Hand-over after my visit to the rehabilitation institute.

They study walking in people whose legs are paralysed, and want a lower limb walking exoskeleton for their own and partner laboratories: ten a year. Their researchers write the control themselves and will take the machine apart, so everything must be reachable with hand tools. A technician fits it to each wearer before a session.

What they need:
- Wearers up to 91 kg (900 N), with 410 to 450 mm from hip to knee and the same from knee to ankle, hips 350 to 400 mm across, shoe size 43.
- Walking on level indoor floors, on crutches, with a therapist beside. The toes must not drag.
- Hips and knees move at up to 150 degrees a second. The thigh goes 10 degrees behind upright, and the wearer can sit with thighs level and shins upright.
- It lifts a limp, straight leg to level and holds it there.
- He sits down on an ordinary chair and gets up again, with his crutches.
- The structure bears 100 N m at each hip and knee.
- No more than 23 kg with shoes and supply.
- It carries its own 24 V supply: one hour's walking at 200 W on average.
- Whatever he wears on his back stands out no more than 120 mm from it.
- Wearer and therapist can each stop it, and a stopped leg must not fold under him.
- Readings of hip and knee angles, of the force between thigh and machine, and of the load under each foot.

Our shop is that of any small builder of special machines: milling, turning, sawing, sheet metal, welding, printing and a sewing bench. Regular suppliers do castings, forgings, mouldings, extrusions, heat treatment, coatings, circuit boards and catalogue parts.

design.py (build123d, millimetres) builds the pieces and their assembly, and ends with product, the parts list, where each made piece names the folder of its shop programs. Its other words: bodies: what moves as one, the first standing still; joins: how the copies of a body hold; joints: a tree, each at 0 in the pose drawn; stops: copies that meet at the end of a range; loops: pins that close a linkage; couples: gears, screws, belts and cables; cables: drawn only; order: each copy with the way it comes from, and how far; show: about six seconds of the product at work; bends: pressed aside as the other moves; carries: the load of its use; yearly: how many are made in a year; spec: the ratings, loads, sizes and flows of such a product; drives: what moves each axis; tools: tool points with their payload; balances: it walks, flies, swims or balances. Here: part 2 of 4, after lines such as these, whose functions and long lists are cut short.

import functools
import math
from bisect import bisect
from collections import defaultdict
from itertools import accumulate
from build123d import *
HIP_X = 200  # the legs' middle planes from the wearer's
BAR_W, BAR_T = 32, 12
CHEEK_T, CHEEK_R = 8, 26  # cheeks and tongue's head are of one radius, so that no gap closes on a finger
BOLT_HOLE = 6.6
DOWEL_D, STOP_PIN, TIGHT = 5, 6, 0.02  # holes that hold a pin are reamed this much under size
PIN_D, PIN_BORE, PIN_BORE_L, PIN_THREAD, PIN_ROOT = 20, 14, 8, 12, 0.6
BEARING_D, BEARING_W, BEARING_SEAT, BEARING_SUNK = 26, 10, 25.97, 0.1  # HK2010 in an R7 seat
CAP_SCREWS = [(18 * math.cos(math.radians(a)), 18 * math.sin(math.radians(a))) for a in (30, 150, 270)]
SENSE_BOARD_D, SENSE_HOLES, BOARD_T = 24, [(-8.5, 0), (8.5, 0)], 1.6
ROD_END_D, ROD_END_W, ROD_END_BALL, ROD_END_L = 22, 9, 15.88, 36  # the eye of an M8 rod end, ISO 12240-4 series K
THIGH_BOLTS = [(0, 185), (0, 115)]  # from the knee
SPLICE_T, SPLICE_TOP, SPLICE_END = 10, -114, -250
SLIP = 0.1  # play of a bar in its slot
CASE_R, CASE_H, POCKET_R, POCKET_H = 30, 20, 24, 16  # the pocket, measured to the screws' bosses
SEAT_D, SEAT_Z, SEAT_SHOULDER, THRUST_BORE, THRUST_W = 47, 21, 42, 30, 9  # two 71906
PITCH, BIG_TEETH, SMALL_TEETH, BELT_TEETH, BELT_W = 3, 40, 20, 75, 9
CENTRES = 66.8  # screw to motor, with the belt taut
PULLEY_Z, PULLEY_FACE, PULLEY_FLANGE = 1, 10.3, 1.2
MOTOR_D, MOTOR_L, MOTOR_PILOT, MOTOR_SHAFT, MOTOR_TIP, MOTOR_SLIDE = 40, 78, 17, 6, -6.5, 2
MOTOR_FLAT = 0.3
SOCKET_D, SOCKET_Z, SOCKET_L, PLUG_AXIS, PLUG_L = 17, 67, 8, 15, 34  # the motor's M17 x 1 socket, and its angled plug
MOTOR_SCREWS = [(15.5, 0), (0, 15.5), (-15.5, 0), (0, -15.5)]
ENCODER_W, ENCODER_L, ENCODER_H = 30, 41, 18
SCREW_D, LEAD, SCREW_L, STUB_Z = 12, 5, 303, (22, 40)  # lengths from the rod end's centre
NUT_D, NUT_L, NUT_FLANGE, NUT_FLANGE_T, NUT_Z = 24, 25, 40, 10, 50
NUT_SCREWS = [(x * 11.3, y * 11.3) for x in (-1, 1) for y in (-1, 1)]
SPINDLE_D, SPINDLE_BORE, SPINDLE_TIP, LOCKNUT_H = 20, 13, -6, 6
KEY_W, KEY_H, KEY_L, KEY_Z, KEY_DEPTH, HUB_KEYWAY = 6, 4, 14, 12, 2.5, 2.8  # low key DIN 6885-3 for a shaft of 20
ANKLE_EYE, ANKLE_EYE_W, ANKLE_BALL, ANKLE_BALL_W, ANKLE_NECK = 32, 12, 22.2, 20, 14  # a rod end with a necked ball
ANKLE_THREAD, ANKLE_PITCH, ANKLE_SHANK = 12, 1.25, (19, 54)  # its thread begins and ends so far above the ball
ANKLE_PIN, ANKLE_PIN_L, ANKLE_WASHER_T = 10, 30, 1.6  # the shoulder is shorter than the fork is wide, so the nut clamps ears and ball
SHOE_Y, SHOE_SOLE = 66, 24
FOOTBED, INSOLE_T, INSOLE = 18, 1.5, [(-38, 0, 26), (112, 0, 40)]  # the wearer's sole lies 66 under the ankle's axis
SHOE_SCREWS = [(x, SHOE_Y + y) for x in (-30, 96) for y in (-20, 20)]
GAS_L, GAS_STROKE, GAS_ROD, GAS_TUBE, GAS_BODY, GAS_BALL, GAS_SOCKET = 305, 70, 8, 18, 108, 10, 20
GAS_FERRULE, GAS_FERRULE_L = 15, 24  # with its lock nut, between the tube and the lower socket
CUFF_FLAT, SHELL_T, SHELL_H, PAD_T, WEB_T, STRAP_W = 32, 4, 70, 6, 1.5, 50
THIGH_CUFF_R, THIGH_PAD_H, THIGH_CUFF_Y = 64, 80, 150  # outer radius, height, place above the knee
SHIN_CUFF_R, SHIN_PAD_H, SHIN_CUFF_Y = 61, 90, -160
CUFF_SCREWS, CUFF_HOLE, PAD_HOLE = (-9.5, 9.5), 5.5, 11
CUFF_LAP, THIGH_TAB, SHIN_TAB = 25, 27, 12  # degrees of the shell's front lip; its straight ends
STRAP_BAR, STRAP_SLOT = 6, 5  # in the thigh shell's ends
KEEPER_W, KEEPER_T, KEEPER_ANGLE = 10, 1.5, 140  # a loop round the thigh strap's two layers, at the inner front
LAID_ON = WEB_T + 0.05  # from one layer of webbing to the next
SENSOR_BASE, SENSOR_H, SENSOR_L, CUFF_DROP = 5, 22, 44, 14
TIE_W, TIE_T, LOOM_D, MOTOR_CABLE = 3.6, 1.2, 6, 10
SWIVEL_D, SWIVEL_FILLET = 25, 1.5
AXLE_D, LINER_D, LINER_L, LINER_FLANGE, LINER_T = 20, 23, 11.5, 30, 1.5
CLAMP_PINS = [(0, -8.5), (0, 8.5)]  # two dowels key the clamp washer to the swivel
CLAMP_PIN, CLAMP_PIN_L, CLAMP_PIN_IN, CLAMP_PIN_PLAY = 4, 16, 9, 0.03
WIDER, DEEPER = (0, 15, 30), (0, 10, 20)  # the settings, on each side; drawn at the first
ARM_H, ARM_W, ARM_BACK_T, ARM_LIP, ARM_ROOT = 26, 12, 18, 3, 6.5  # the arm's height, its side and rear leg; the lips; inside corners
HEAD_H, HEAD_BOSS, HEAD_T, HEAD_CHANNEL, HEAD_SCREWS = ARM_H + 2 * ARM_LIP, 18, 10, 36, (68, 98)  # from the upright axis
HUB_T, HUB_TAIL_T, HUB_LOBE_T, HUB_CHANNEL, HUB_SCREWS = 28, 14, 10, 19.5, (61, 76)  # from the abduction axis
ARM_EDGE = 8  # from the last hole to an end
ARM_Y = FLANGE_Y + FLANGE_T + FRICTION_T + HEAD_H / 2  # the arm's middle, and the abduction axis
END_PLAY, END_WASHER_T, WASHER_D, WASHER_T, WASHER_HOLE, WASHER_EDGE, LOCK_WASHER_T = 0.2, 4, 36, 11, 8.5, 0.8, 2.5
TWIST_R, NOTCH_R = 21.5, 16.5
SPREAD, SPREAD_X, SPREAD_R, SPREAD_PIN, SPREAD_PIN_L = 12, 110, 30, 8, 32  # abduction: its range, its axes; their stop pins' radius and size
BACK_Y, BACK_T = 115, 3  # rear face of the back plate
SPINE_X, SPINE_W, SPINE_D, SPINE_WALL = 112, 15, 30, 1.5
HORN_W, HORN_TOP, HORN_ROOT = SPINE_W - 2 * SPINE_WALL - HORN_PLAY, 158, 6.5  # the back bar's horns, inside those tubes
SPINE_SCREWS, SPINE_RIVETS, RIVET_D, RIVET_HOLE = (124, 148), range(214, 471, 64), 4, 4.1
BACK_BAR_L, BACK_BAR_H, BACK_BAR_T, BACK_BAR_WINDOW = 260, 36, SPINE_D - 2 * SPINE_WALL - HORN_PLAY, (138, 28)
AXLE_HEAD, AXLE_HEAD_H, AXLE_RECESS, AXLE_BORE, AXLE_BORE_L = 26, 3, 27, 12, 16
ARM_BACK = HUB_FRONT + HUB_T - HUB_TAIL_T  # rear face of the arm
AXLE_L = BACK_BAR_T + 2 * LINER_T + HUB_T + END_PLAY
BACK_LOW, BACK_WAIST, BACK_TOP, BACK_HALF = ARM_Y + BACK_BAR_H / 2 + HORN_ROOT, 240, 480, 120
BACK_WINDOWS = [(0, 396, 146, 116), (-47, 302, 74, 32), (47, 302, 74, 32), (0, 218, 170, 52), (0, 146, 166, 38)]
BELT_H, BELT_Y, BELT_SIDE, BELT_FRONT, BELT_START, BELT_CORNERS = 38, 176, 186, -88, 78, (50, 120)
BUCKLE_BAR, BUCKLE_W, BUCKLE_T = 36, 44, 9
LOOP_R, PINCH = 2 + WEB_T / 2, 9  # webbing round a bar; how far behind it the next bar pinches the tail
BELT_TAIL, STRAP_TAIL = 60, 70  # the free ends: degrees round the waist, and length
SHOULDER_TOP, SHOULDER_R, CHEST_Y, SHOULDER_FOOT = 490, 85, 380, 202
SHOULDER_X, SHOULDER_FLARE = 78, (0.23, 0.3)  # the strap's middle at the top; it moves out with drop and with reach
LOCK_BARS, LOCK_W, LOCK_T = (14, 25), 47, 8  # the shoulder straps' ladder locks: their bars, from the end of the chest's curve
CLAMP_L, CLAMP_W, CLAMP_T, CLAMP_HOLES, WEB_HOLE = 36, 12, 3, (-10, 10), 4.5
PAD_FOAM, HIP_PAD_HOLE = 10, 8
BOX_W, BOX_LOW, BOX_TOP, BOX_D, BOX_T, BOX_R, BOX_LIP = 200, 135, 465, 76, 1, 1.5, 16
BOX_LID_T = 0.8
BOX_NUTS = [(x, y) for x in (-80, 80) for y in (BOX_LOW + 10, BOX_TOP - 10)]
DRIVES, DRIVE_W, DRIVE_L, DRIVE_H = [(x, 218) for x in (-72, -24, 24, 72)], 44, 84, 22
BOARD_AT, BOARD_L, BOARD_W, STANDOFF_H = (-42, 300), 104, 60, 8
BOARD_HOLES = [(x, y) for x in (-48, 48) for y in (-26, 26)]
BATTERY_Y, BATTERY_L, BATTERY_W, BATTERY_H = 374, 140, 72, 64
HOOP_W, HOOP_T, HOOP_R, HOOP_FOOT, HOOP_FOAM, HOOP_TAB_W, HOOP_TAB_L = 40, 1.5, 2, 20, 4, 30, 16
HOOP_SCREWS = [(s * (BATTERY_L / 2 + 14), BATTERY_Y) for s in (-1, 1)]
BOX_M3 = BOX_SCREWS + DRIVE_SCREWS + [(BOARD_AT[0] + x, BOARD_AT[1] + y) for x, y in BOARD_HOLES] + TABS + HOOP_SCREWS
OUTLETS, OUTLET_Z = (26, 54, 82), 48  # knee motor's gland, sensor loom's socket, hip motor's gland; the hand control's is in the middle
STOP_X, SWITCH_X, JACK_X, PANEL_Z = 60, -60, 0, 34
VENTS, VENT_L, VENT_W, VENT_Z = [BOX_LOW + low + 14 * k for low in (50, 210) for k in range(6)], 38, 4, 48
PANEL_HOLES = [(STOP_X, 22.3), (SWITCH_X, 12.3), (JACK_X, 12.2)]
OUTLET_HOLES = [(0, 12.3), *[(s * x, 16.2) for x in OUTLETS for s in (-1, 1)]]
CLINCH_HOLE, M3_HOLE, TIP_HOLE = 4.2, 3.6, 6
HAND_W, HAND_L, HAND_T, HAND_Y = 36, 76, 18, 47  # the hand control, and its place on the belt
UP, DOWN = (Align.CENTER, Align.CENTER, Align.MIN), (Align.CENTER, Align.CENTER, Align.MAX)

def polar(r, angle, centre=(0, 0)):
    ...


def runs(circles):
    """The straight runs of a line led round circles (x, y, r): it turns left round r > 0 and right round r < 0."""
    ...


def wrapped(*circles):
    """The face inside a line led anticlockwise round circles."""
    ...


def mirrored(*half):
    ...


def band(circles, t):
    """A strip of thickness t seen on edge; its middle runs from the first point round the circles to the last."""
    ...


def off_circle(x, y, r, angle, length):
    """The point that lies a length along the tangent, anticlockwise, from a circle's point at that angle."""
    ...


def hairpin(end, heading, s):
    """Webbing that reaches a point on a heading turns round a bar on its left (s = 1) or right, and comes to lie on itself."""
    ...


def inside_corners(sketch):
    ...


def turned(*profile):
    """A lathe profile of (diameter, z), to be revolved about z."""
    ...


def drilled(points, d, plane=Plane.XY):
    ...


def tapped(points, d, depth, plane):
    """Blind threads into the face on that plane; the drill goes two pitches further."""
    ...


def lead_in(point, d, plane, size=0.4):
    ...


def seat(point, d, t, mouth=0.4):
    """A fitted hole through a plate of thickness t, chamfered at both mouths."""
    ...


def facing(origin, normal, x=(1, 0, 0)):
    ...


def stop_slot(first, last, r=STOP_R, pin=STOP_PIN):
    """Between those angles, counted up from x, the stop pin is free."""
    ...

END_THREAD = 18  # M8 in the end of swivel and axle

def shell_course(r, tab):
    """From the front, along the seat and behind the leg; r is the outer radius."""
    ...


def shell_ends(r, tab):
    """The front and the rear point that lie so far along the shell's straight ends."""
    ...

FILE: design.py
def pad_course(r):
    """Once round the leg; its two flaps overlap on the inner side."""
    x, mid = CUFF_FLAT / 2, r - SHELL_T - PAD_T / 2
    under = mid - PAD_T - 0.1
    return [off_circle(x, r, under, 25, -2), (x, r, under), (-x, r, mid), (x, r, mid), off_circle(x, r, mid, 74, 2)]


def thigh_strap_course():
    """Sewn round the shell's rear bar, led round the leg and through the front slot, and folded back onto its own hook tape."""
    x, r = CUFF_FLAT / 2, THIGH_CUFF_R
    under = r - SHELL_T + WEB_T / 2 + 0.05
    over, loop = under + LAID_ON, math.hypot(STRAP_BAR, SHELL_T) / 2 + WEB_T / 2 + 0.05
    front, rear = shell_ends(r, THIGH_TAB - STRAP_BAR / 2)
    return [off_circle(x, r, over, 74, 2), (x, r, -over), (*rear, -loop), (x, r, under), (-x, r, under), (*front, -loop), (-x, r, -over),
            (x, r, -over), off_circle(x, r, over, 82, -2)]


def shin_strap_course():
    """Round leg, link and shell, and on over its own beginning, where it closes by hook tape."""
    x, r, y = CUFF_FLAT / 2, SHIN_CUFF_R, 2.5 - SPLICE_T - BAR_T
    under = r - SHELL_T + WEB_T / 2 + 0.05
    over, edge = under + LAID_ON, SHELL_T / math.sqrt(2) + WEB_T / 2 + 0.05
    front, rear = shell_ends(r, SHIN_TAB - SHELL_T / 2)
    return [off_circle(x, r, under, 40, -2), (x, r, under), (-x, r, under), (*front, edge), (4 - BAR_W / 2, y, 7), (BAR_W / 2 - 4, y, 7),
            (x, r, r + WEB_T / 2 + 0.05), (*rear, edge), (x, r, over), (-x, r, over), off_circle(-x, r, over, 170, 2)]


def strip(circles, t, width):
    with BuildPart() as piece:
        extrude(band(circles, t), width / 2, both=True)
    return piece.part


def cuff_part(circles, t, height, hole):
    """A shell or a pad, with the holes for the two screws in its seat."""
    with BuildPart() as part:
        add(strip(circles, t, height))
        with Locations(Plane.XZ), Locations(*[(x, 0) for x in CUFF_SCREWS]):
            Cylinder(hole / 2, 4 * (SHELL_T + PAD_T), mode=Mode.SUBTRACT)
    return part.part


STRAP_SLOTS = shell_ends(THIGH_CUFF_R, THIGH_TAB - STRAP_BAR - STRAP_SLOT / 2)


def make_thigh_shell():
    with BuildPart() as shell:
        add(cuff_part(shell_course(THIGH_CUFF_R, THIGH_TAB), SHELL_T, SHELL_H, CUFF_HOLE))
        with BuildSketch(*[facing(point, polar(1, angle), (0, 0, 1)) for point, angle in zip(STRAP_SLOTS, (270 - CUFF_LAP, 0))]):
            SlotCenterToCenter(STRAP_W + 1, STRAP_SLOT)
        extrude(amount=SHELL_T, both=True, mode=Mode.SUBTRACT)
    return shell.part


def make_shin_shell():
    return cuff_part(shell_course(SHIN_CUFF_R, SHIN_TAB), SHELL_T, SHELL_H, CUFF_HOLE)


def make_thigh_pad():
    return cuff_part(pad_course(THIGH_CUFF_R), PAD_T, THIGH_PAD_H, PAD_HOLE)


def make_shin_pad():
    return cuff_part(pad_course(SHIN_CUFF_R), PAD_T, SHIN_PAD_H, PAD_HOLE)


def make_thigh_strap():
    return strip(thigh_strap_course(), WEB_T, STRAP_W)


def make_shin_strap():
    return strip(shin_strap_course(), WEB_T, STRAP_W)


# ======== Pelvis
HUB_END, HUB_SEAT, HUB_LOBE = HUB_SCREWS[1] + ARM_EDGE, HUB_T - HUB_TAIL_T, -SPREAD_R - SPREAD_PIN
HEAD_END, HEAD_OUT = HEAD_SCREWS[1] + ARM_EDGE, ARM_W / 2 + HEAD_T
WIDTH_ROW = sorted({SPREAD_X - HIP_X + x - step for x in HUB_SCREWS for step in WIDER})
DEPTH_ROW = sorted({y - step for y in HEAD_SCREWS for step in DEEPER})


def arm_channel(start):
    """The arm's seat between the lips, from there on along x."""
    with BuildSketch() as channel, Locations((start, 0)):
        RectangleRounded(HIP_X / 2, ARM_H + SLIP, 3.2, align=(Align.MIN, Align.CENTER))
    return channel.sketch


def hub_plan():
    """Seen from above: x outward, y backward, the origin on the abduction axis in the hub's front face."""
    x, r, lips = HEAD_H / 2, ARM_ROOT, HUB_SEAT - ARM_LIP
    return wrapped((HUB_LOBE, 0, 0), (x, 0, 0), (x + r, lips - r, -r), (HUB_END, lips, 0), (HUB_END - 1, HUB_T - 1, 1), (-x, HUB_T, 0),
                   (-x - r, HUB_LOBE_T + r, -r), (HUB_LOBE, HUB_LOBE_T, 0))


def hub_front():
    y = HEAD_H / 2
    return wrapped((HUB_END, -y, 0), (HUB_END, y, 0), (-y - ARM_ROOT, y - 6, 6), (HUB_LOBE + 6, 4, 6), (HUB_LOBE + 6, -4, 6), (-y - ARM_ROOT, 6 - y, 6))


def spread_slot():
    half = SPREAD / 2 + 0.1  # the pin is just free with the leg upright
    return stop_slot(180 - half, 180 + half, SPREAD_R, SPREAD_PIN)


def make_abduction_hub():
    """Swings on the axle; its lobe takes the stop pin, its tail the arm. Turned over, it serves the other side, as do arm and head."""
    with BuildPart() as hub:
        extrude(Plane.XZ * hub_plan(), HEAD_H / 2, both=True)
        extrude(hub_front(), HUB_T, mode=Mode.INTERSECT)
        extrude(arm_channel(HUB_CHANNEL), HUB_SEAT, mode=Mode.SUBTRACT)
        extrude(spread_slot(), HUB_T, both=True, mode=Mode.SUBTRACT)
        drilled([(0, 0)], LINER_D)
        for side in (Plane.XY.offset(HUB_T), facing((0, 0, 0), (0, 0, -1))):
            lead_in((0, 0), LINER_D, side, LINER_T)
        drilled([(x, 0) for x in HUB_SCREWS], WASHER_HOLE)
    return hub.part


def make_hip_arm():
    """Seen from above: x outward, y backward, the origin on the upright axis."""
    x, front, r = ARM_W / 2, ARM_BACK - ARM_BACK_T, ARM_ROOT
    inner, tip = WIDTH_ROW[0] - ARM_EDGE, DEPTH_ROW[0] - ARM_EDGE
    with BuildPart() as arm:
        extrude(wrapped((x, tip, 0), (x - 10, ARM_BACK - 10, 10), (inner, ARM_BACK, 0), (inner + 3, front + 3, 3), (-x - r, front - r, -r),
                        (3 - x, tip + 3, 3)), ARM_H / 2, both=True)
        drilled([(place, 0) for place in WIDTH_ROW], 8, Plane.XZ)
        drilled([(place, 0) for place in DEPTH_ROW], 6, Plane.YZ)
    return arm.part


def make_hip_head():
    """The leg hangs in its boss; its tail lies outside the arm. Axes as for the arm."""
    lips = ARM_W / 2 - ARM_LIP
    with BuildPart() as head:
        extrude(wrapped((0, 0, HEAD_BOSS), (HEAD_OUT + 30, 20, -30), (HEAD_OUT - 2, HEAD_END - 2, 2), (lips, HEAD_END, 0), (lips - 20, 42, -20)),
                HEAD_H / 2, both=True)
        extrude(Plane.YZ.offset(ARM_W / 2) * arm_channel(HEAD_CHANNEL), -ARM_W, mode=Mode.SUBTRACT)
        seat((0, 0), SWIVEL_D, HEAD_H)
        drilled([(0, TWIST_R)], STOP_PIN - TIGHT)
        drilled([(y, 0) for y in HEAD_SCREWS], BOLT_HOLE, Plane.YZ)
    return head.part


def make_hip_pad():
    """On the hip's bearing ring, round its screws' heads; it keeps the wearer off the swivel's flange."""
    with BuildPart() as pad:
        Cylinder(CHEEK_R, PAD_FOAM, align=UP)
        drilled(CAP_SCREWS, HIP_PAD_HOLE)
    return pad.part


SPREAD_PINS = [(s * x, y) for s in (-1, 1) for x, y in [polar(-SPREAD_R, SPREAD / 2, (SPREAD_X, 0))]]
AXLES = [(-SPREAD_X, 0), (SPREAD_X, 0)]


def on_spines(heights, drop=0):
    return [(s * SPINE_X, y - drop) for s in (-1, 1) for y in heights]


HORN_SCREWS, HORN_THREAD = on_spines(SPINE_SCREWS, ARM_Y), 10


def make_back_bar():
    with BuildPart() as bar:
        with BuildSketch() as outline:
            RectangleRounded(BACK_BAR_L, BACK_BAR_H, 4)
            with Locations(*on_spines([0])):
                Rectangle(HORN_W, HORN_TOP - ARM_Y, align=(Align.CENTER, Align.MIN))
            fillet(inside_corners(outline), HORN_ROOT)
            chamfer(outline.vertices().group_by(Axis.Y)[-1], 1)
            RectangleRounded(*BACK_BAR_WINDOW, 7, mode=Mode.SUBTRACT)
        extrude(amount=BACK_BAR_T)
        drilled(AXLES, AXLE_D)
        with Locations(*AXLES):
            Cylinder(AXLE_RECESS / 2, AXLE_HEAD_H, align=UP, mode=Mode.SUBTRACT)
        drilled(SPREAD_PINS, SPREAD_PIN - TIGHT)
        tapped([(x, -y) for x, y in HORN_SCREWS], 4, HORN_THREAD, facing((0, 0, 0), (0, 0, -1)))
    return bar.part


def make_spine_tube():
    """Its front wall is drilled for the screws into the horn and for the rivets."""
    with BuildPart() as tube:
        with BuildSketch(facing((0, BACK_LOW, SPINE_D / 2), (0, 1, 0))):
            Rectangle(SPINE_W, SPINE_D)
            Rectangle(SPINE_W - 2 * SPINE_WALL, SPINE_D - 2 * SPINE_WALL, mode=Mode.SUBTRACT)
        extrude(amount=BACK_TOP - BACK_LOW)
        for heights, d in ((SPINE_SCREWS, WEB_HOLE), (SPINE_RIVETS, RIVET_HOLE)):
            with Locations(*[(0, y) for y in heights]):
                Cylinder(d / 2, SPINE_D, mode=Mode.SUBTRACT)
    return tube.part


AXLE_OUT = [(AXLE_HEAD, 0), (AXLE_HEAD, AXLE_HEAD_H), (AXLE_D + 0.06, AXLE_HEAD_H), (AXLE_D + 0.06, BACK_BAR_T - 1),
            (AXLE_D - 0.04, BACK_BAR_T - 0.5), (AXLE_D - 0.04, AXLE_L - 0.8), (AXLE_D - 1.2, AXLE_L)]


def make_abduction_axle():
    """Solid where it leaves the bar: 130 N m make 165 MPa there, in steel that is bought hardened and tempered."""
    with BuildPart() as axle:
        revolve(turned((0, AXLE_BORE_L), (AXLE_BORE, AXLE_BORE_L), (AXLE_BORE, 0), *AXLE_OUT, (0, AXLE_L)), Axis.Z)
        tapped([(0, 0)], 8, END_THREAD, Plane.XY.offset(AXLE_L))
    return axle.part


def make_end_washer(d=LINER_FLANGE, t=END_WASHER_T):
    with BuildPart() as washer:
        revolve(turned((WASHER_HOLE, 0), (d, 0), (d, t - WASHER_EDGE), (d - 2 * WASHER_EDGE, t), (WASHER_HOLE, t)), Axis.Z)
    return washer.part


def make_clamp_washer():
    """Slides on the swivel's dowels, so both friction faces carry torque and a slip cannot undo the screw."""
    with BuildPart() as washer:
        add(make_end_washer(WASHER_D, WASHER_T))
        drilled(CLAMP_PINS, CLAMP_PIN + CLAMP_PIN_PLAY)
    return washer.part


BACK_FRONT = BACK_Y - BACK_T


def shoulder_x(y, height):
    return SHOULDER_X + SHOULDER_FLARE[0] * (BACK_TOP - height) + SHOULDER_FLARE[1] * (BACK_FRONT - y)


def shoulder_loop():
    """Seen from the side, as (backward, up): over the shoulder, down the chest and back under the arm."""
    y = BACK_FRONT - WEB_T / 2
    return [(y, BACK_TOP - 22, 0), (y - SHOULDER_R, SHOULDER_TOP, SHOULDER_R), (y - 2 * SHOULDER_R + 110, CHEST_Y, 110),
            (y - 14, SHOULDER_FOOT + 24, -14), (y, SHOULDER_FOOT, 0)]


CHEST_END, _, LOCK_HEADING = runs(shoulder_loop())[2]
SEWN_END, SLIDING_END = (polar(distance, LOCK_HEADING, CHEST_END) for distance in LOCK_BARS)
LOCK_X = round(shoulder_x(*polar(LOOP_R, LOCK_HEADING - 90, SEWN_END)))
SHOULDER_ENDS = [(shoulder_x(BACK_FRONT, BACK_TOP - 8), BACK_TOP - 8), (LOCK_X, SHOULDER_FOOT + 12)]  # where its clamps sit
BELT_ANCHOR = (BELT_START + 14, BELT_Y)
BELT_SCREWS = [(s * BELT_ANCHOR[0], BELT_Y + d) for s in (-1, 1) for d in CLAMP_HOLES]
HARNESS_SCREWS = BELT_SCREWS + [(s * (x + d), h) for s in (-1, 1) for x, h in SHOULDER_ENDS for d in CLAMP_HOLES]


def make_back_plate():
    x, y = SHOULDER_ENDS[1]
    with BuildPart() as plate:
        extrude(mirrored((BACK_HALF - 4, BACK_LOW + 4, 4), (BACK_HALF + 20, y - 50, -20), (x + 4, y, 18), (BACK_HALF + 30, y + 70, -30),
                         (BACK_HALF - 4, BACK_TOP - 4, 4)), -BACK_T)
        with BuildSketch():
            for x, y, width, height in BACK_WINDOWS:
                with Locations((x, y)):
                    RectangleRounded(width, height, 12)
        extrude(amount=-BACK_T, mode=Mode.SUBTRACT)
        drilled(on_spines(SPINE_SCREWS), WEB_HOLE)
        drilled(on_spines(SPINE_RIVETS), RIVET_HOLE)
        drilled(HARNESS_SCREWS, 4)
        drilled(BOX_M3, 3)
    return plate.part


def make_back_pad():
    """Foam laminated with spacer fabric."""
    with BuildPart() as pad:
        extrude(mirrored((BELT_START - 22, BACK_LOW + 24, 18), (BELT_START + 26, BACK_WAIST - 20, -30), (BACK_HALF - 34, BACK_WAIST + 60, 20),
                         (BACK_HALF - 42, BACK_TOP - 60, 20)), -PAD_FOAM)
    return pad.part


def belt_course():
    """Half of the belt seen from above: from the back plate round the waist, through the buckle, and back as a tail to pull on."""
    (rear, front), y = BELT_CORNERS, BACK_FRONT - WEB_T / 2
    corner = BELT_SIDE - front, BELT_FRONT + front
    return [(BELT_START, y, 0), (BELT_SIDE - rear, y - rear, -rear), (*corner, -front), *hairpin((BUCKLE_BAR, BELT_FRONT), 180, 1),
            (*corner, front + LAID_ON), off_circle(*corner, front + LAID_ON, 270 + BELT_TAIL, 2)]


def make_belt_half():
    with BuildPart() as belt:
        add(strip(belt_course(), WEB_T, BELT_H))
        with Locations(Plane.XZ.offset(-BACK_FRONT)), Locations(*[(BELT_ANCHOR[0], d) for d in CLAMP_HOLES]):
            Cylinder(WEB_HOLE / 2, 4 * WEB_T, mode=Mode.SUBTRACT)
    return belt.part


def shoulder_course():
    """The loop's upper length, which is sewn round the lock's top bar."""
    start, shoulder, (y, h, r) = shoulder_loop()[:3]
    return [start, shoulder, (y, h, r), *hairpin(SEWN_END, LOCK_HEADING, -1), (y, h, -r - LAID_ON), off_circle(y, h, r + LAID_ON, LOCK_HEADING - 100, -2)]


def adjusting_course():
    """Its lower length: up from the back plate, through the lock, and back as a tail to pull on."""
    (y, h, r), foot = shoulder_loop()[3:]
    tail = polar(LAID_ON, LOCK_HEADING - 90, polar(STRAP_TAIL, LOCK_HEADING, SLIDING_END))
    return [foot, (y, h, -r), *hairpin(SLIDING_END, LOCK_HEADING + 180, 1), (*tail, 0)]


def clamp_holes(x, height):
    with Locations(Plane.XZ.offset(-BACK_FRONT)), Locations(*[(x + d, height) for d in CLAMP_HOLES]):
        Cylinder(WEB_HOLE / 2, 4 * WEB_T, mode=Mode.SUBTRACT)


def make_left_shoulder_strap():
    slant = Vector(1, SHOULDER_FLARE[1], SHOULDER_FLARE[0])
    with BuildPart() as strap:
        extrude(Plane.YZ * band(shoulder_course(), WEB_T), 2 * HIP_X, dir=(1, 0, 0))
        for s, keep in ((-1, Keep.TOP), (1, Keep.BOTTOM)):
            split(bisect_by=Plane((SHOULDER_X + s * BELT_H / 2, BACK_FRONT, BACK_TOP), z_dir=slant), keep=keep)
        clamp_holes(*SHOULDER_ENDS[0])
    return strap.part


def make_right_shoulder_strap():
    return mirror(make_left_shoulder_strap(), Plane.YZ)


def make_adjusting_strap():
    with BuildPart() as strap:
        extrude(Plane.YZ * band(adjusting_course(), WEB_T), BELT_H / 2, both=True)
        clamp_holes(0, SHOULDER_ENDS[1][1])
    return strap.part


def make_strap_clamp():
    with BuildPart() as clamp:
        with BuildSketch():
            RectangleRounded(CLAMP_L, CLAMP_W, 3)
        extrude(amount=CLAMP_T)
        drilled([(x, 0) for x in CLAMP_HOLES], WEB_HOLE)
    return clamp.part


# ======== Back box
BEND = BOX_R + BOX_T / 2


def chassis_course():
    """Seen from the side, as (up, back): a lip, the bottom wall, the floor, the top wall, a lip."""
    low, top, near, far = BOX_LOW + BOX_R + BOX_T, BOX_TOP - BOX_R - BOX_T, BOX_R + BOX_T, BOX_D - BOX_R - BOX_T
    return [(BOX_LOW + BOX_LIP, far + BEND, 0), (low, far, BEND), (low, near, BEND), (top, near, BEND), (top, far, BEND),
            (BOX_TOP - BOX_LIP, far + BEND, 0)]


def make_box_chassis():
    with BuildPart() as chassis:
        extrude(Plane.YZ * band(chassis_course(), BOX_T), BOX_W / 2, both=True)
        with Locations(*BOX_M3):
            Cylinder(M3_HOLE / 2, 4 * BOX_T, mode=Mode.SUBTRACT)
        with Locations(*BELT_SCREWS):  # room for their tips
            Cylinder(TIP_HOLE / 2, 4 * BOX_T, mode=Mode.SUBTRACT)
        with Locations(*[(x, y, BOX_D) for x, y in BOX_NUTS]):
            Cylinder(CLINCH_HOLE / 2, 4 * BOX_T, mode=Mode.SUBTRACT)
        for holes, y, z in ((OUTLET_HOLES, BOX_LOW, OUTLET_Z), (PANEL_HOLES, BOX_TOP, PANEL_Z)):
            for x, d in holes:
                with Locations(Plane.XZ.offset(-y)), Locations((x, z)):
                    Cylinder(d / 2, 4 * BOX_T, mode=Mode.SUBTRACT)
    return chassis.part


def lid_course():
    x, z, r = BOX_W / 2 + 0.3, BOX_D - BOX_R, BOX_R + BOX_LID_T / 2
    return [(x + r, 1, 0), (x, z, r), (-x, z, r), (-x - r, 1, 0)]


def make_box_lid():
    with BuildPart() as lid:
        extrude(Plane.XZ.offset(-BOX_LOW) * band(lid_course(), BOX_LID_T), BOX_TOP - BOX_LOW, dir=(0, 1, 0))
        drilled(BOX_NUTS, M3_HOLE)
        with BuildSketch(Plane.YZ), Locations(*[(y, VENT_Z) for y in VENTS]):
            SlotOverall(VENT_L, VENT_W, rotation=90)
        extrude(amount=BOX_W, both=True, mode=Mode.SUBTRACT)
    return lid.part


def hoop_course():
    x, z, r = BATTERY_L / 2 + 0.5, BATTERY_H + HOOP_FOAM, HOOP_R + HOOP_T / 2
    half = [(x - HOOP_R, z - HOOP_R, -r), (x + HOOP_T + HOOP_R, HOOP_T + HOOP_R, r), (x + HOOP_FOOT, HOOP_T / 2, 0)]
    return [*[(-u, v, bend) for u, v, bend in half[::-1]], *half]


def tab_course():
    """Across the hoop's crown: a tab down each side of the pack."""
    y, z, r = BATTERY_W / 2 + 0.8 - HOOP_R, BATTERY_H + HOOP_FOAM - HOOP_R, HOOP_R + HOOP_T / 2
    return [(-y - r, z - HOOP_TAB_L, 0), (-y, z, -r), (y, z, -r), (y + r, z - HOOP_TAB_L, 0)]


def make_battery_hoop():
    with BuildPart() as hoop:
        extrude(Plane.XZ * band(hoop_course(), HOOP_T), HOOP_W / 2, both=True)
        extrude(Plane.YZ * band(tab_course(), HOOP_T), HOOP_TAB_W / 2, both=True)
        drilled([(x, 0) for x, _ in HOOP_SCREWS], M3_HOLE)
    return hoop.part


def make_battery_cushion():
    """Squeezed by a third under the hoop."""
    with BuildPart() as cushion:
        Box(BATTERY_L - 10, HOOP_W, 1.5 * HOOP_FOAM, align=DOWN)
    return cushion.part


def make_controller_board():
    with BuildPart() as board:
        with BuildSketch():
            RectangleRounded(BOARD_L, BOARD_W, 3)
        extrude(amount=BOARD_T)
        drilled(BOARD_HOLES, 3.2)
    return board.part


# ======== Bought parts
BUTTON = {3: (5.7, 1.65, 2), 4: (7.6, 2.2, 2.5), 5: (9.5, 2.75, 3), 6: (10.5, 3.3, 4)}  # head, height, key
CAP_HEAD = {2: (3.8, 2, 1.5), 4: (7, 4, 3), 6: (10, 6, 5), 8: (13, 8, 6)}
SUNK_HEAD = 17.92  # M8, ISO 10642


def hexagon(across, z, height, mode=Mode.ADD, start=0):
    extrude(Pos(0, 0, z) * Face(Wire.make_polygon([polar(across / math.sqrt(3), a) for a in range(start, 360, 60)])), height, mode=mode)


def make_screw(d, length, heads=BUTTON):
    head, height, key = heads[d]
    crown = [(head, 0.15 * height), (0.9 * head, 0.4 * height),
             (0.42 * head, height)] if heads is BUTTON else [(head, 0.9 * height), (0.9 * head, height)]
    with BuildPart() as screw:
        revolve(turned((0, -length), (0.8 * d, -length), (d, 0.1 * d - length), (d, 0), (head, 0), *crown, (0, height)), Axis.Z)
        hexagon(key, 0.45 * height, height, Mode.SUBTRACT)
    return screw.part


def make_countersunk_screw(d, length):
    with BuildPart() as screw:
        revolve(turned((0, -length), (0.8 * d, -length), (d, 0.1 * d - length), (d, (d - SUNK_HEAD) / 2), (SUNK_HEAD, 0), (0, 0)), Axis.Z)
        hexagon(5, -3.5, 4, Mode.SUBTRACT)
    return screw.part


SHOULDER_SCREWS = {8: (6, 11, 4.58, 2.6, 13, 5.5), 10: (8, 13, 6.25, 2.8, 16, 7)}  # thread, its length, neck, its length, head, its height


def make_shoulder_screw(d, length):
    """ISO 7379; z = 0 at the shoulder's end."""
    thread, tail, neck, neck_l, head, height = SHOULDER_SCREWS[d]
    top = length + height
    with BuildPart() as screw:
        revolve(turned((0, -tail), (thread - 1.2, -tail), (thread, 0.6 - tail), (thread, -neck_l), (neck, -neck_l), (neck, 0), (d - 0.6, 0),
                       (d - 0.02, 0.3), (d - 0.02, length - 2), (0.94 * d, length - 2), (0.94 * d, length),
                       (head, length), (head, top - 0.5), (head - 1, top), (0, top)), Axis.Z)
        hexagon(d / 2, top - 0.6 * height, height, Mode.SUBTRACT)
    return screw.part


def make_nut(d, across, height, collar=0.0, z=0):
    with BuildPart() as nut:
        hexagon(across, z, height)
        if collar:
            Cylinder(0.47 * across, collar, align=UP)
        drilled([(0, 0)], d)
    return nut.part


def make_sleeve(bore, outside, length):
    with BuildPart() as sleeve:
        Cylinder(outside / 2, length, align=UP)
        if bore:
            drilled([(0, 0)], bore)
    return sleeve.part


def make_flanged_bush(bore, outside, length, flange):
    wall = (outside - bore) / 2
    with BuildPart() as bush:
        revolve(turned((bore, wall), (bore, wall - length), (outside - 0.4, wall - length), (outside, wall - length + 0.6), (outside, 0), (flange, 0),
                       (flange, wall)), Axis.Z)
    return bush.part


def make_outer_ring(inner, shoulder, outside, width):
    """With its balls and seals, which lie a little below the ring's faces."""
    with BuildPart() as ring:
        revolve(turned((inner + 0.1, 0.3), (shoulder, 0.3), (shoulder, 0), (outside, 0), (outside, width), (shoulder, width), (shoulder, width - 0.3),
                       (inner + 0.1, width - 0.3)), Axis.Z)
    return ring.part


def make_needle_cup():
    """A drawn cup, rolled over at both ends."""
    lip, race = PIN_D + 0.8, BEARING_D - 2
    with BuildPart() as cup:
        revolve(turned((lip, 0), (BEARING_D - 1, 0), (BEARING_D, 0.5), (BEARING_D, BEARING_W - 0.5), (BEARING_D - 1, BEARING_W), (lip, BEARING_W),
                       (lip, BEARING_W - 1), (race, BEARING_W - 1), (race, 1), (lip, 1)), Axis.Z)
    return cup.part


def make_needles():
    """Needles and cage as one ring"""
    with BuildPart() as needles:
        add(Pos(0, 0, 1.1) * make_sleeve(PIN_D, BEARING_D - 2.06, BEARING_W - 2.2))
    return needles.part


def make_blind_rivet():
    """As set, with the broken mandrel in it."""
    back = -BACK_T - SPINE_WALL
    with BuildPart() as rivet:
        revolve(turned((0, back - 5.6), (3.6, back - 5.6), (4.3, back - 4), (5.8, back - 1.6), (RIVET_D, back), (RIVET_D, 0), (8.4, 0), (8.4, 0.6),
                       (5.4, 1.4), (2.5, 1.7), (2.5, 0.5), (0, 0.5)), Axis.Z)
    return rivet.part

def make_motor_stator():
    with BuildPart() as stator:
        brake = MOTOR_L - 18  # the seam between motor and brake
        revolve(turned((MOTOR_SHAFT + 0.1, -2), (MOTOR_PILOT, -2), (MOTOR_PILOT, 0), (MOTOR_D, 0), (MOTOR_D, brake), (MOTOR_D - 1, brake + 0.5),
                       (MOTOR_D, brake + 1), (MOTOR_D, MOTOR_L), (MOTOR_SHAFT + 0.1, MOTOR_L),
                       (MOTOR_SHAFT + 0.1, brake - 4), (19, brake - 4), (19, 9), (MOTOR_SHAFT + 0.1, 9)), Axis.Z)
        with Locations(*MOTOR_SCREWS):
            Cylinder(1.5, 7, align=UP, mode=Mode.SUBTRACT)
        with Locations(facing((MOTOR_D / 2 + SOCKET_L, 0, SOCKET_Z), (1, 0, 0), (0, 1, 0))):
            Cylinder(SOCKET_D / 2, 2 * SOCKET_L, align=DOWN)
    return stator.part


def make_motor_plug():
    """z = 0 on the motor's side; the cable leaves along x."""
    with BuildPart() as plug:
        revolve(turned((0, SOCKET_L), (SOCKET_D, SOCKET_L), (SOCKET_D, 1), (21, 1), (21, 9), (18, 9), (18, PLUG_AXIS + 6), (14, PLUG_AXIS + 8),
                       (0, PLUG_AXIS + 8)), Axis.Z)
        with Locations(facing((0, 0, PLUG_AXIS), (1, 0, 0), (0, 1, 0))):
            Cylinder(7, PLUG_L, align=UP)
    return plug.part


def make_motor_rotor():
    with BuildPart() as rotor:
        revolve(turned((0, MOTOR_TIP - CASE_H), (MOTOR_SHAFT, MOTOR_TIP - CASE_H), (MOTOR_SHAFT, 9.1), (18, 9.1), (18, MOTOR_L - 22.1),
                       (MOTOR_SHAFT, MOTOR_L - 22.1), (MOTOR_SHAFT, MOTOR_L - 1), (0, MOTOR_L - 1)), Axis.Z)
        with Locations((MOTOR_SHAFT / 2, 0, MOTOR_TIP - CASE_H)):  # flat for a set screw
            Box(2 * MOTOR_FLAT, MOTOR_SHAFT, 8, align=UP, mode=Mode.SUBTRACT)
    return rotor.part


def make_motor_encoder():
    r, x = ENCODER_W / 2, ENCODER_L - ENCODER_W / 2 - 4
    with BuildPart() as encoder:
        extrude(Pos(0, 0, MOTOR_L) * wrapped((0, 0, r), (x - 2, 2 - r, 2), (x - 2, r - 2, 2)), ENCODER_H)
        fillet(encoder.edges().group_by(Axis.Z)[-1], 1.5)
        with Locations((r - 4, 0, MOTOR_L + ENCODER_H)):  # the seam between wheel cover and read head
            Box(0.8, ENCODER_W + 2, 4, mode=Mode.SUBTRACT)
        with Locations(*[(*p, MOTOR_L + ENCODER_H) for p in ((0, 0), (x - 5, -10), (x - 5, 10))]):  # the hub's window, and two screw wells
            Cylinder(2.2, 3, mode=Mode.SUBTRACT)
        with Locations((x + 2, 0, MOTOR_L + 7)):  # its plug
            Box(4, 16, 7)
    return encoder.part


def pulley_teeth(teeth, z):
    r = teeth * PITCH / (2 * math.pi) - 0.381
    with BuildSketch(Plane.XY.offset(z + PULLEY_FLANGE)) as wheel:
        Circle(r)
        with PolarLocations(r, teeth):
            Polygon((0.3, 1.2), (-0.6, 0.98), (-1.28, 0.5), (-1.28, -0.5), (-0.6, -0.98), (0.3, -1.2), align=None, mode=Mode.SUBTRACT)
    extrude(wheel.sketch, PULLEY_FACE)
    with Locations((0, 0, z), (0, 0, z + PULLEY_FLANGE + PULLEY_FACE)):
        Cylinder(r + 2.33, PULLEY_FLANGE, align=UP)


def make_large_pulley():
    with BuildPart() as pulley:
        pulley_teeth(BIG_TEETH, PULLEY_Z)
        with Locations((0, 0, SEAT_Z)):
            Cylinder(17, SEAT_Z - PULLEY_Z - 2 * PULLEY_FLANGE - PULLEY_FACE, align=DOWN)
        drilled([(0, 0)], SPINDLE_D)
        with Locations((SPINDLE_D / 2, 0)):
            Box(2 * HUB_KEYWAY, KEY_W + 0.02, 100, mode=Mode.SUBTRACT)
    return pulley.part


HUB_L = PULLEY_Z - MOTOR_TIP
GRUBS = [Plane((3 * x, 3 * y, HUB_L / 2), z_dir=(x, y, 0)) for x, y in ((1, 0), (0, 1))]


def make_small_pulley():
    with BuildPart() as pulley:
        pulley_teeth(SMALL_TEETH, HUB_L)
        Cylinder(7, HUB_L, align=UP)
        drilled([(0, 0)], MOTOR_SHAFT)
        with Locations(*GRUBS):
            Cylinder(1.5, 10, mode=Mode.SUBTRACT)
    return pulley.part


def make_set_screws():
    with BuildPart() as screws:
        tips = [GRUBS[0].offset(-MOTOR_FLAT), GRUBS[1]]
        with Locations(*tips):
            Cylinder(1.5, 3, align=UP)
        with BuildSketch(*[plane.offset(1.5) for plane in tips]):
            RegularPolygon(0.75, 6, major_radius=False)
        extrude(amount=1.5, mode=Mode.SUBTRACT)
    return screws.part


BIG_R, SMALL_R = BIG_TEETH * PITCH / (2 * math.pi), SMALL_TEETH * PITCH / (2 * math.pi)
BELT_SLANT = math.asin((BIG_R - SMALL_R) / CENTRES)
BELT_RUN = CENTRES * math.cos(BELT_SLANT)


def on_belt(s, h):
    """The point s along the loop, clockwise from the top of the large pulley, and h outside the pitch line."""
    a, small = BELT_SLANT, SMALL_R * (math.pi - 2 * BELT_SLANT)
    if s < BELT_RUN:
        return (BIG_R + h) * math.sin(a) + s * math.cos(a), (BIG_R + h) * math.cos(a) - s * math.sin(a)
    if (s := s - BELT_RUN) < small:
        return polar(SMALL_R + h, 90 - math.degrees(a + s / SMALL_R), (CENTRES, 0))
    if (s := s - small) < BELT_RUN:
        return CENTRES + (SMALL_R + h) * math.sin(a) - s * math.cos(a), -(SMALL_R + h) * math.cos(a) - s * math.sin(a)
    return polar(BIG_R + h, math.degrees(a - (s - BELT_RUN) / BIG_R) - 90)


def make_timing_belt():
    tooth = [(-1.05, 0), (-0.8, 0.6), (-0.4, 1.14), (0.4, 1.14), (0.8, 0.6), (1.05, 0)]
    teeth = [on_belt((k + 0.5) * PITCH + u, -0.37 - depth) for k in range(BELT_TEETH) for u, depth in tooth]
    with BuildPart() as belt:
        extrude(Face(wrapped((0, 0, BIG_R + 0.8), (CENTRES, 0, SMALL_R + 0.8)).outer_wire(), [Wire.make_polygon(teeth)]), BELT_W / 2, both=True)
    return belt.part


def make_key():
    with BuildPart() as key:
        with BuildSketch():
            SlotOverall(KEY_L, KEY_W)
        extrude(amount=KEY_H)
    return key.part


def make_slotted_nut(d, outside, height, z=0, slots=4):
    with BuildPart() as nut:
        add(Pos(0, 0, z) * make_sleeve(d, outside, height))
        with PolarLocations(outside / 2, slots):
            Box(3, 2.4 if slots > 4 else 4, 40, mode=Mode.SUBTRACT)
    return nut.part


def make_ball_screw():
    """z = 0 at the rod end's centre."""
    with BuildPart() as screw:
        revolve(turned((0, STUB_Z[0]), (7, STUB_Z[0]), (8, STUB_Z[0] + 0.5), (8, STUB_Z[1]), (SCREW_D - 1, STUB_Z[1]), (SCREW_D, STUB_Z[1] + 0.5),
                       (SCREW_D, SCREW_L), (5, SCREW_L), (5, SCREW_L - 11), (0, SCREW_L - 11)), Axis.Z)
    return screw.part


def make_ball_nut():
    with BuildPart() as nut:
        Cylinder(NUT_FLANGE / 2, NUT_FLANGE_T, align=UP)
        Box(NUT_FLANGE, 30, NUT_FLANGE_T, align=UP, mode=Mode.INTERSECT)
        Cylinder(NUT_D / 2, NUT_L, align=DOWN)
        drilled(NUT_SCREWS, 4.5)
        drilled([(0, 0)], SCREW_D + 0.1)
    return nut.part


def make_rod_end_ball(bore, ball, width):
    with BuildPart() as piece:
        Sphere(ball / 2)
        Box(ball, width, ball, mode=Mode.INTERSECT)
        drilled([(0, 0)], bore, Plane.XZ)
    return piece.part


def rod_end_eye(head, width, ball, *shank):
    """The ball's bore runs along y; the shank, a lathe profile, points down."""
    with BuildPart() as eye:
        Cylinder(head / 2, width, rotation=(90, 0, 0))
        fillet(eye.edges().filter_by(GeomType.CIRCLE), 0.15 * width)
        revolve(turned((0, shank[0][1]), *shank, (0, shank[-1][1])), Axis.Z)
        with Locations((0, width / 2, 0), (0, -width / 2, 0)):  # the race lies a little below the faces
            Cylinder(0.35 * ball + 0.15 * head, 0.1 * width, rotation=(90, 0, 0), mode=Mode.SUBTRACT)
        Sphere(ball / 2 + 0.03, mode=Mode.SUBTRACT)
    return eye.part


def make_screw_rod_end():
    with BuildPart() as body:
        add(rod_end_eye(ROD_END_D, ROD_END_W, ROD_END_BALL, (8.8, -9.5), (8.8, -11.5), (12.5, -16), (12.5, -ROD_END_L)))
        hexagon(14, -ROD_END_L, 5)
        with Locations((0, 0, -ROD_END_L)):
            Cylinder(4, 16, align=UP, mode=Mode.SUBTRACT)
    return body.part


def make_ankle_rod_end():
    """Heat-treated: should the wearer stand on the plate's outer edge, 75 N m bend its thread with 670 MPa, against a yield of 900."""
    start, end = ANKLE_SHANK
    return rod_end_eye(ANKLE_EYE, ANKLE_EYE_W, ANKLE_BALL, (ANKLE_THREAD + 1, 2.5 - ANKLE_EYE / 2), (ANKLE_THREAD + 1, 2 - start), (ANKLE_THREAD, -start),
                       (ANKLE_THREAD, 1 - end), (ANKLE_THREAD - 2, -end))


def make_ankle_ball():
    with BuildPart() as ball:
        Sphere(ANKLE_BALL / 2)
        Cylinder(ANKLE_NECK / 2, ANKLE_BALL_W, rotation=(90, 0, 0))
        drilled([(0, 0)], ANKLE_PIN, Plane.XZ)
    return ball.part


def make_ball_stud(rise):
    with BuildPart() as stud:
        hexagon(10, 0, rise - 7)
        Cylinder(2.7, rise, align=UP)
        Cylinder(3, 11, align=DOWN)
        with Locations((0, 0, rise)):
            Sphere(GAS_BALL / 2)
    return stud.part


def make_ball_socket():
    """Round the origin, open toward -z, its shank along x."""
    with BuildPart() as socket:
        with Locations((0, 0, -3)):
            Cylinder(8, GAS_BALL, align=UP)
        fillet(socket.faces().sort_by(Axis.Z)[-1].edges(), 2.5)
        with Locations(Plane.YZ.offset(6)):
            Cylinder(5, GAS_SOCKET - 6, align=UP)
        Sphere(GAS_BALL / 2 + 0.05, mode=Mode.SUBTRACT)
    return socket.part


GAS_FOOT = GAS_SOCKET + GAS_FERRULE_L


def make_gas_spring_socket():
    with BuildPart() as socket:
        add(make_ball_socket())
        with BuildSketch(Plane.YZ.offset(GAS_SOCKET)):
            RegularPolygon(6.5, 6, major_radius=False)
        extrude(amount=4)
        revolve(Rot(0, 90, 0) * turned((0, GAS_SOCKET + 4), (GAS_FERRULE - 4, GAS_SOCKET + 4), (GAS_FERRULE, GAS_SOCKET + 6), (GAS_FERRULE, GAS_FOOT),
                                       (0, GAS_FOOT)), Axis.X)
    return socket.part


def make_gas_spring_tube():
    r, end = GAS_TUBE, GAS_FOOT + GAS_BODY
    with BuildPart() as tube:
        revolve(Rot(0, 90, 0) * turned((0, GAS_FOOT), (r - 2, GAS_FOOT), (r, GAS_FOOT + 1), (r, end - 12), (r - 1.2, end - 11), (r, end - 10),
                                       (r, end - 1), (r - 2, end),
                                       (GAS_ROD + 0.1, end), (GAS_ROD + 0.1, GAS_FOOT + 6), (0, GAS_FOOT + 6)), Axis.X)
    return tube.part


def make_gas_spring_rod():
    with BuildPart() as rod:
        add(make_ball_socket())
        with Locations(Plane.YZ.offset(GAS_SOCKET)):
            Cylinder(GAS_ROD / 2, GAS_L - GAS_SOCKET - GAS_FOOT - 8 - GAS_STROKE, align=UP)
    return rod.part


def make_cuff_sensor():
    """Two-axis force sensor on a flange, with overload stops inside; y along the link, z toward the leg."""
    holes = [(0, y - THIGH_CUFF_Y) for _, y in THIGH_BOLTS]
    with BuildPart() as sensor:
        with BuildSketch():
            RectangleRounded(BAR_W - 2, SENSOR_L, 2)
        extrude(amount=SENSOR_BASE + SENSOR_H)
        with BuildSketch(Plane.XY.offset(SENSOR_H)):  # the gap under its load plate
            Rectangle(BAR_W, SENSOR_L + 2)
            RectangleRounded(BAR_W - 4, SENSOR_L - 2, 1, mode=Mode.SUBTRACT)
        extrude(amount=-0.8, mode=Mode.SUBTRACT)
        with Locations(facing((0, SENSOR_L / 2, SENSOR_H + 2.5), (0, 1, 0))), GridLocations(18, 0, 2, 1):  # the stops' screws
            Cylinder(2.25, 2.5, align=UP)
        extrude(wrapped(*[(*p, 9) for p in holes]), SENSOR_BASE)
        drilled(holes, BOLT_HOLE)
        with Locations(*[(x, -CUFF_DROP, SENSOR_BASE + SENSOR_H) for x in CUFF_SCREWS]):
            Cylinder(2.5, 10, align=DOWN, mode=Mode.SUBTRACT)
    return sensor.part


def section(x, y0, y1, z0, z1, power, mid):
    """An outline across x: y0 to y1 wide at height mid, z0 to z1 high; power 2 is an ellipse, 3 fuller."""
    y, half, edges = (y0 + y1) / 2, (y1 - y0) / 2, []
    for high in (z1 - mid, z0 - mid):
        turns = [k * math.pi / 400 for k in range(401)]
        fine = [Vector(x, y + half * math.copysign(abs(math.cos(t)) ** (2 / power), math.cos(t)),
                       mid + high * (abs(math.sin(t)) ** (2 / power) if 0 < k < 400 else 0)) for k, t in enumerate(turns)]
        run = [0, *accumulate((b - a).length for a, b in zip(fine, fine[1:]))]
        spots = [(bisect(run, s := run[-1] * k / 12) - 1, s) for k in range(1, 12)]
        points = [fine[0], *(fine[i] + (fine[i + 1] - fine[i]) * ((s - run[i]) / (run[i + 1] - run[i])) for i, s in spots), fine[-1]]
        ways = [Vector(0, 0, way * high).normalized() * (run[-1] / 12) for way in (1, -1)]
        edges.append(Edge.make_spline(points, ways, parameters=list(range(13)), scale=False))
    return Wire(edges)


# The shoe's upper, heel to toe: x, half width, top, fullness, height of its widest line
SHOE_ROWS = [(-74, 10, 88, 2.6, 40), (-69, 22, 110, 2.8, 40), (-56, 34, 118, 3, 40), (-34, 40, 120, 3, 40), (-8, 42, 122, 2.8, 40),
             (18, 43, 124, 2.5, 38), (44, 46, 114, 2.2, 36), (72, 50, 98, 2.2, 36),
             (100, 53, 86, 2.4, 36), (128, 53, 80, 2.6, 37), (154, 49, 78, 2.6, 40), (176, 41, 74, 2.6, 43), (192, 29, 67, 2.4, 45),
             (201, 13, 56, 2.2, 46)]
SHOE_BALL, SHOE_TOE, TOE_SPRING = 122, 206, 16
SHOE_SEAMS = (8, 10)  # the rows where vamp and toe cap are sewn on
# Panels that are sewn onto it, seen from the side: the quarters, and the bumper round the toe
SHOE_PANELS = [((3, 9), [(-28, 20), (52, 20), (94, 130), (30, 130)]), ((9, 14), [(132, 20), (200, 20), (200, 62), (132, 52)])]


@functools.cache
def make_shoe():
    """A black laced work shoe, with threaded inserts in its sole."""
    top = lambda x: next(a[2] + (b[2] - a[2]) * (x - a[0]) / (b[0] - a[0]) for a, b in zip(SHOE_ROWS, SHOE_ROWS[1:]) if x <= b[0])
    with BuildPart() as sole:
        extrude(wrapped((-36, 0, 43), (20, -146, -100), (116, 0, 57), (166, 0, SHOE_TOE - 166), (116, 0, 57), (20, 146, -100)),
                SHOE_SOLE + TOE_SPRING + 4)
        with BuildSketch(Plane.XZ):
            Polygon((-90, 0), (SHOE_BALL, 0), (SHOE_TOE + 4, TOE_SPRING), (SHOE_TOE + 4, SHOE_SOLE + TOE_SPRING), (SHOE_BALL, SHOE_SOLE + 2),
                    (-90, SHOE_SOLE + 8), align=None)
            with Locations(*[(x, max(0, x - SHOE_BALL) * TOE_SPRING / (SHOE_TOE + 4 - SHOE_BALL)) for x in (-8, 12, 32, 136, 154, 172, 190)]):
                Rectangle(6, 10, mode=Mode.SUBTRACT)  # tread
        extrude(amount=70, both=True, mode=Mode.INTERSECT)
        with Locations(*[(SHOE_TOE, y, 0) for y in (-16, 16)]):
            Box(60, 5, 2 * TOE_SPRING + 10, mode=Mode.SUBTRACT)
    panels = []
    for rows, corners in SHOE_PANELS:
        with BuildPart() as panel:
            add(Solid.make_loft([section(x, -half - 1.5, half + 1.5, mid - 16, high + 1.5, power, mid)
                                 for x, half, high, power, mid in SHOE_ROWS[slice(*rows)]]))
            with BuildSketch(Plane.XZ):
                Polygon(*corners, align=None)
            extrude(amount=70, both=True, mode=Mode.INTERSECT)
        panels.append(panel.part)
    with BuildPart() as shoe:
        add(Solid.make_loft([section(x, -half, half, mid - 18, high, power, mid) for x, half, high, power, mid in SHOE_ROWS]))
        add(sole.part)
        for x, half, high, power, mid in (SHOE_ROWS[k] for k in SHOE_SEAMS):
            extrude(Face(section(x - 1, -half - 0.8, half + 0.8, mid - 16, high + 0.8, power, mid)), 2, dir=(1, 0, 0))
        add(panels)
        with Locations(Location((38, 0, top(38)), (0, 8, 0))):  # tongue
            Cylinder(19, 4, rotation=(0, 90, 0))
        extrude(Pos(0, 0, FOOTBED) * wrapped(*[(x, y, r + 2) for x, y, r in INSOLE]), 34, mode=Mode.SUBTRACT)  # room for the foot
        extrude(Pos(0, 0, FOOTBED + 1) * wrapped((-38, 0, 27), (2, 0, 29)), 120, mode=Mode.SUBTRACT)  # and its way in
        with Locations(*[Location((x, 0, top(x) - 1.5), (90, a, 0)) for x, a in ((44, 12), (58, -12), (72, 12), (86, -12))]):
            Cylinder(3, 36)  # laces
        with Locations(*[Location((50, s * 12, top(50) + 5), (s * 22, 25, 0)) for s in (-1, 1)]):
            Torus(11, 2)  # and their bow
        with Locations(*[(x, y - SHOE_Y) for x, y in SHOE_SCREWS]):
            Cylinder(2.5, 11, align=UP, mode=Mode.SUBTRACT)
    return shoe.part


def make_foot_force_sensor():
    """An insole: all of the wearer's weight goes through its heel and ball zones."""
    with BuildPart() as insole:
        extrude(wrapped(*INSOLE), INSOLE_T)
    return insole.part


def webbing_bars(bars, width):
    """Round bars across a frame, at (x, z)."""
    with Locations(*[(x, 0, z) for x, z in bars]):
        Cylinder(LOOP_R - WEB_T / 2 - 0.05, width - 1, rotation=(90, 0, 0))


def buckle_bar(s):
    """The frame, the bar that the webbing is looped on, and the bar that pinches its tail."""
    with Locations(*[(s * (BUCKLE_BAR + 0.5), y * (BUCKLE_W / 2 - 1.25)) for y in (-1, 1)]):
        Box(PINCH + 14, 2.5, BUCKLE_T - 1)
    webbing_bars([(s * BUCKLE_BAR, 0), (s * (BUCKLE_BAR + PINCH), LAID_ON)], BUCKLE_W)


def make_buckle_socket():
    with BuildPart() as socket:
        with BuildSketch(), Locations((-9, 0)):
            RectangleRounded(40, BUCKLE_W, 2)
            with Locations((0, BUCKLE_W / 2 + 5), (0, -BUCKLE_W / 2 - 5)):
                Ellipse(11, 11.5, mode=Mode.SUBTRACT)  # bays where fingers reach the prongs
        extrude(amount=BUCKLE_T / 2, both=True)
        with Locations((-6, 0), (-9, 0)):
            Box(34, 36, BUCKLE_T - 3, mode=Mode.SUBTRACT)
        with Locations((-9, 0)):
            Box(22, BUCKLE_W + 2, BUCKLE_T - 3, mode=Mode.SUBTRACT)
        buckle_bar(-1)
    return socket.part


def make_buckle_plug():
    with BuildPart() as plug:
        with Locations((20, 0)):
            Box(17.8, BUCKLE_W, BUCKLE_T)
        with BuildSketch():
            for s in (-1, 1):  # prongs, each with a shoulder behind the socket's mouth
                Polygon(*[(x, s * y) for x, y in ((12, 14), (12, 17.8), (1.8, 17.8), (1.8, 22), (-9, 20), (-19, 11), (-19, 8), (-8, 14))][::s],
                        align=None)
            Rectangle(28, 5)
        extrude(amount=BUCKLE_T / 2 - 1.7, both=True)
        buckle_bar(1)
    return plug.part


def make_ladder_lock():
    """x runs down the strap from the top bar, z away from the wearer."""
    middle = LOCK_BARS[1] - LOCK_BARS[0]
    with BuildPart() as lock:
        with Locations(((middle + PINCH) / 2, 0, LAID_ON / 2)), GridLocations(0, LOCK_W - 2.5, 1, 2):
            Box(middle + PINCH + 8, 2.5, LOCK_T)
        webbing_bars([(0, 0), (middle, 0), (middle + PINCH, LAID_ON)], LOCK_W)
    return lock.part


def make_strap_keeper():
    """x runs away from the leg, y along the strap."""
    with BuildPart() as keeper:
        with BuildSketch(Plane.XZ):
            RectangleRounded(2 * (LAID_ON + KEEPER_T) + 0.5, STRAP_W + 2 * KEEPER_T + 3, 2)
            Rectangle(2 * LAID_ON + 0.5, STRAP_W + 1, mode=Mode.SUBTRACT)
        extrude(amount=KEEPER_W / 2, both=True)
    return keeper.part


HAND_STOP = (0, HAND_L / 2 - 18)


def make_hand_control():
    """z = 0 on the belt, y up; keys for start, stand, walk and sit. Its clip also fits the grip of a crutch."""
    with BuildPart() as control:
        with BuildSketch():
            RectangleRounded(HAND_W, HAND_L, 6)
        extrude(amount=HAND_T)
        fillet(control.edges().group_by(Axis.Z)[-1], 2)
        with Locations((0, -HAND_L / 4, HAND_T)), GridLocations(15, 14, 2, 2):
            Cylinder(5, 1.5, align=UP)
        with Locations((0, BELT_H / 2 + 1, 0)):
            Box(18, 2, WEB_T + 1, align=DOWN)
        with Locations((0, 2, 0.1 - WEB_T)):
            Box(18, BELT_H, 1.1, align=DOWN)
    return control.part


def make_hand_stop():
    with BuildPart() as head:
        revolve(turned((0, 0), (14, 0), (14, 5), (24, 5), (24, 12), (0, 12)), Axis.Z)
        fillet(head.edges().group_by(Axis.Z)[-1], 4)
    return head.part


TAB_T = 2.5


def make_battery():
    with BuildPart() as pack:
        Box(BATTERY_L, BATTERY_W, BATTERY_H, align=UP)
        fillet(pack.edges().filter_by(Axis.Y), 4)
    return pack.part


def make_servo_drive():
    with BuildPart() as drive:
        Box(DRIVE_W, DRIVE_L, TAB_T, align=UP)
        Box(DRIVE_W, DRIVE_L - 18, DRIVE_H, align=UP)
        with Locations(*[(0, s * (DRIVE_L / 2 - 14), DRIVE_H) for s in (-1, 1)]):  # sockets: supply and CAN above, motor below
            Box(34, 8, 6, align=UP)
        drilled([(0, s * (DRIVE_L / 2 - 4)) for s in (-1, 1)], 3.4)
    return drive.part


def make_tab_part(width, length, height):
    """A contactor, fuse holder or terminal bar, held by one screw through its tab."""
    with BuildPart() as part:
        Box(12, 14, TAB_T, align=UP)
        with Locations((0, 6 + length / 2)):
            Box(width, length, height, align=UP)
            with Locations((0, 0, height)), GridLocations(width / 2, length / 2, 2, 2):
                Cylinder(min(2.5, width / 7), 8, align=UP)
        drilled([(0, 0)], 3.4)
    return part.part


def make_standoff():
    with BuildPart() as standoff:
        hexagon(5.5, 0, STANDOFF_H, start=30)
        Cylinder(1.5, 4, align=DOWN)
        with Locations((0, 0, STANDOFF_H)):
            Cylinder(1.5, 6, align=DOWN, mode=Mode.SUBTRACT)
    return standoff.part


def make_clinch_nut():
    with BuildPart() as nut:
        revolve(turned((3, -0.9), (4.2, -0.9), (4.2, 0), (6.3, 0), (6.3, 1.5), (3, 1.5)), Axis.Z)
    return nut.part


GLANDS = {12: (15, 16.7, 16, 22, 6.5), 16: (19, 21.2, 19, 25, 10)}  # across flats, the cap, its shoulder, its top, and the largest cable


def make_gland(d):
    across, cap, shoulder, top, bore = GLANDS[d]
    with BuildPart() as gland:
        revolve(turned((bore, -8), (d, -8), (d, 5.5), (cap, 5.5), (cap, shoulder), (d, top), (bore, top)), Axis.Z)
        hexagon(across, 0, 3.5)
        drilled([(0, 0)], bore)
    return gland.part


def make_stop_button():
    with BuildPart() as body:
        revolve(turned((0, -13), (22, -13), (22, 0), (29.5, 0), (29.5, 10), (27.5, 11), (18.3, 11), (18.3, 5), (0, 5)), Axis.Z)
    return body.part


def make_stop_head():
    with BuildPart() as head:
        revolve(turned((0, 10.2), (18, 10.2), (18, 20), (40, 20), (40, 39), (0, 39)), Axis.Z)
        fillet(head.edges().group_by(Axis.Z)[-1], 9.5)
    return head.part


def make_stop_contacts():
    with BuildPart() as contacts, Locations((0, 0, -13)):
        Box(29.5, 29.5, 6, align=DOWN)
        Box(20, 38, 34, align=DOWN)
    return contacts.part


def make_main_switch():
    with BuildPart() as switch:
        with Locations((0, 0, -BOX_T)):
            Box(28, 15, 26, align=DOWN)
        revolve(turned((0, -BOX_T), (12, -BOX_T), (12, 9), (4, 9), (6, 25), (0, 26)), Axis.Z)
    return switch.part


GX_BACK, GX_PLUG_L = {12: 10, 16: 12}, 39  # to the solder cups' ends; the plug's length


def make_gx_socket(d, front, flange_t, bore):
    """GX12 or GX16; z = 0 on the panel's back."""
    with BuildPart() as socket:
        revolve(turned((0, -GX_BACK[d]), (d / 2, -GX_BACK[d]), (d / 2, -7), (d, -7), (d, -flange_t), (d + 3, -flange_t), (d + 3, 0), (d, 0),
                       (d, front), (bore, front), (bore, 1), (0, 1)), Axis.Z)
    return socket.part


def make_gx_plug():
    with BuildPart() as plug:
        revolve(turned((0, 0), (12.9, 0), (12.9, 10.5), (16, 10.5), (16, 3.5), (19, 3.5), (19, 14), (17, 14), (17, 28), (11, 31), (11, GX_PLUG_L),
                       (0, GX_PLUG_L)), Axis.Z)
    return plug.part


def make_cable_tie(d, spread):
    """Round a bar, with looms of that diameter on its inner face, so far from its middle."""
    x, y, loom = BAR_W / 2, BAR_T / 2, BAR_T / 2 + d / 2 + 0.1
    loop = lambda t: wrapped((x, -y, t), (x, y, t), (spread, loom, d / 2 + t), (-spread, loom, d / 2 + t), (-x, y, t), (-x, -y, t))
    with BuildPart() as tie:
        extrude(loop(TIE_T), TIE_W / 2, both=True)
        with Locations((x + 2.3, 0)):
            Box(4.6, 6.4, 6.2)
        extrude(loop(0.02), TIE_W, both=True, mode=Mode.SUBTRACT)
    return tie.part


def make_service_plug():
    with BuildPart() as plug:
        revolve(turned((0, 0), (8, 0), (12, 4), (12, 26), (19, 26), (19, 39), (17, 40), (0, 40)), Axis.Z)
    return plug.part


# ======== Where everything sits, and the order in which it goes in
PLACES, BODIES = defaultdict(list), defaultdict(list, pelvis=[])
ORDER, JOINS, JOINTS, STOPS, BENDS, LOOPS, COUPLES, MOTORS, CABLES = ([] for _ in range(9))
X, Y, Z = Vector(1, 0, 0), Vector(0, 1, 0), Vector(0, 0, 1)


def cosine(angle):
    return math.cos(math.radians(angle))
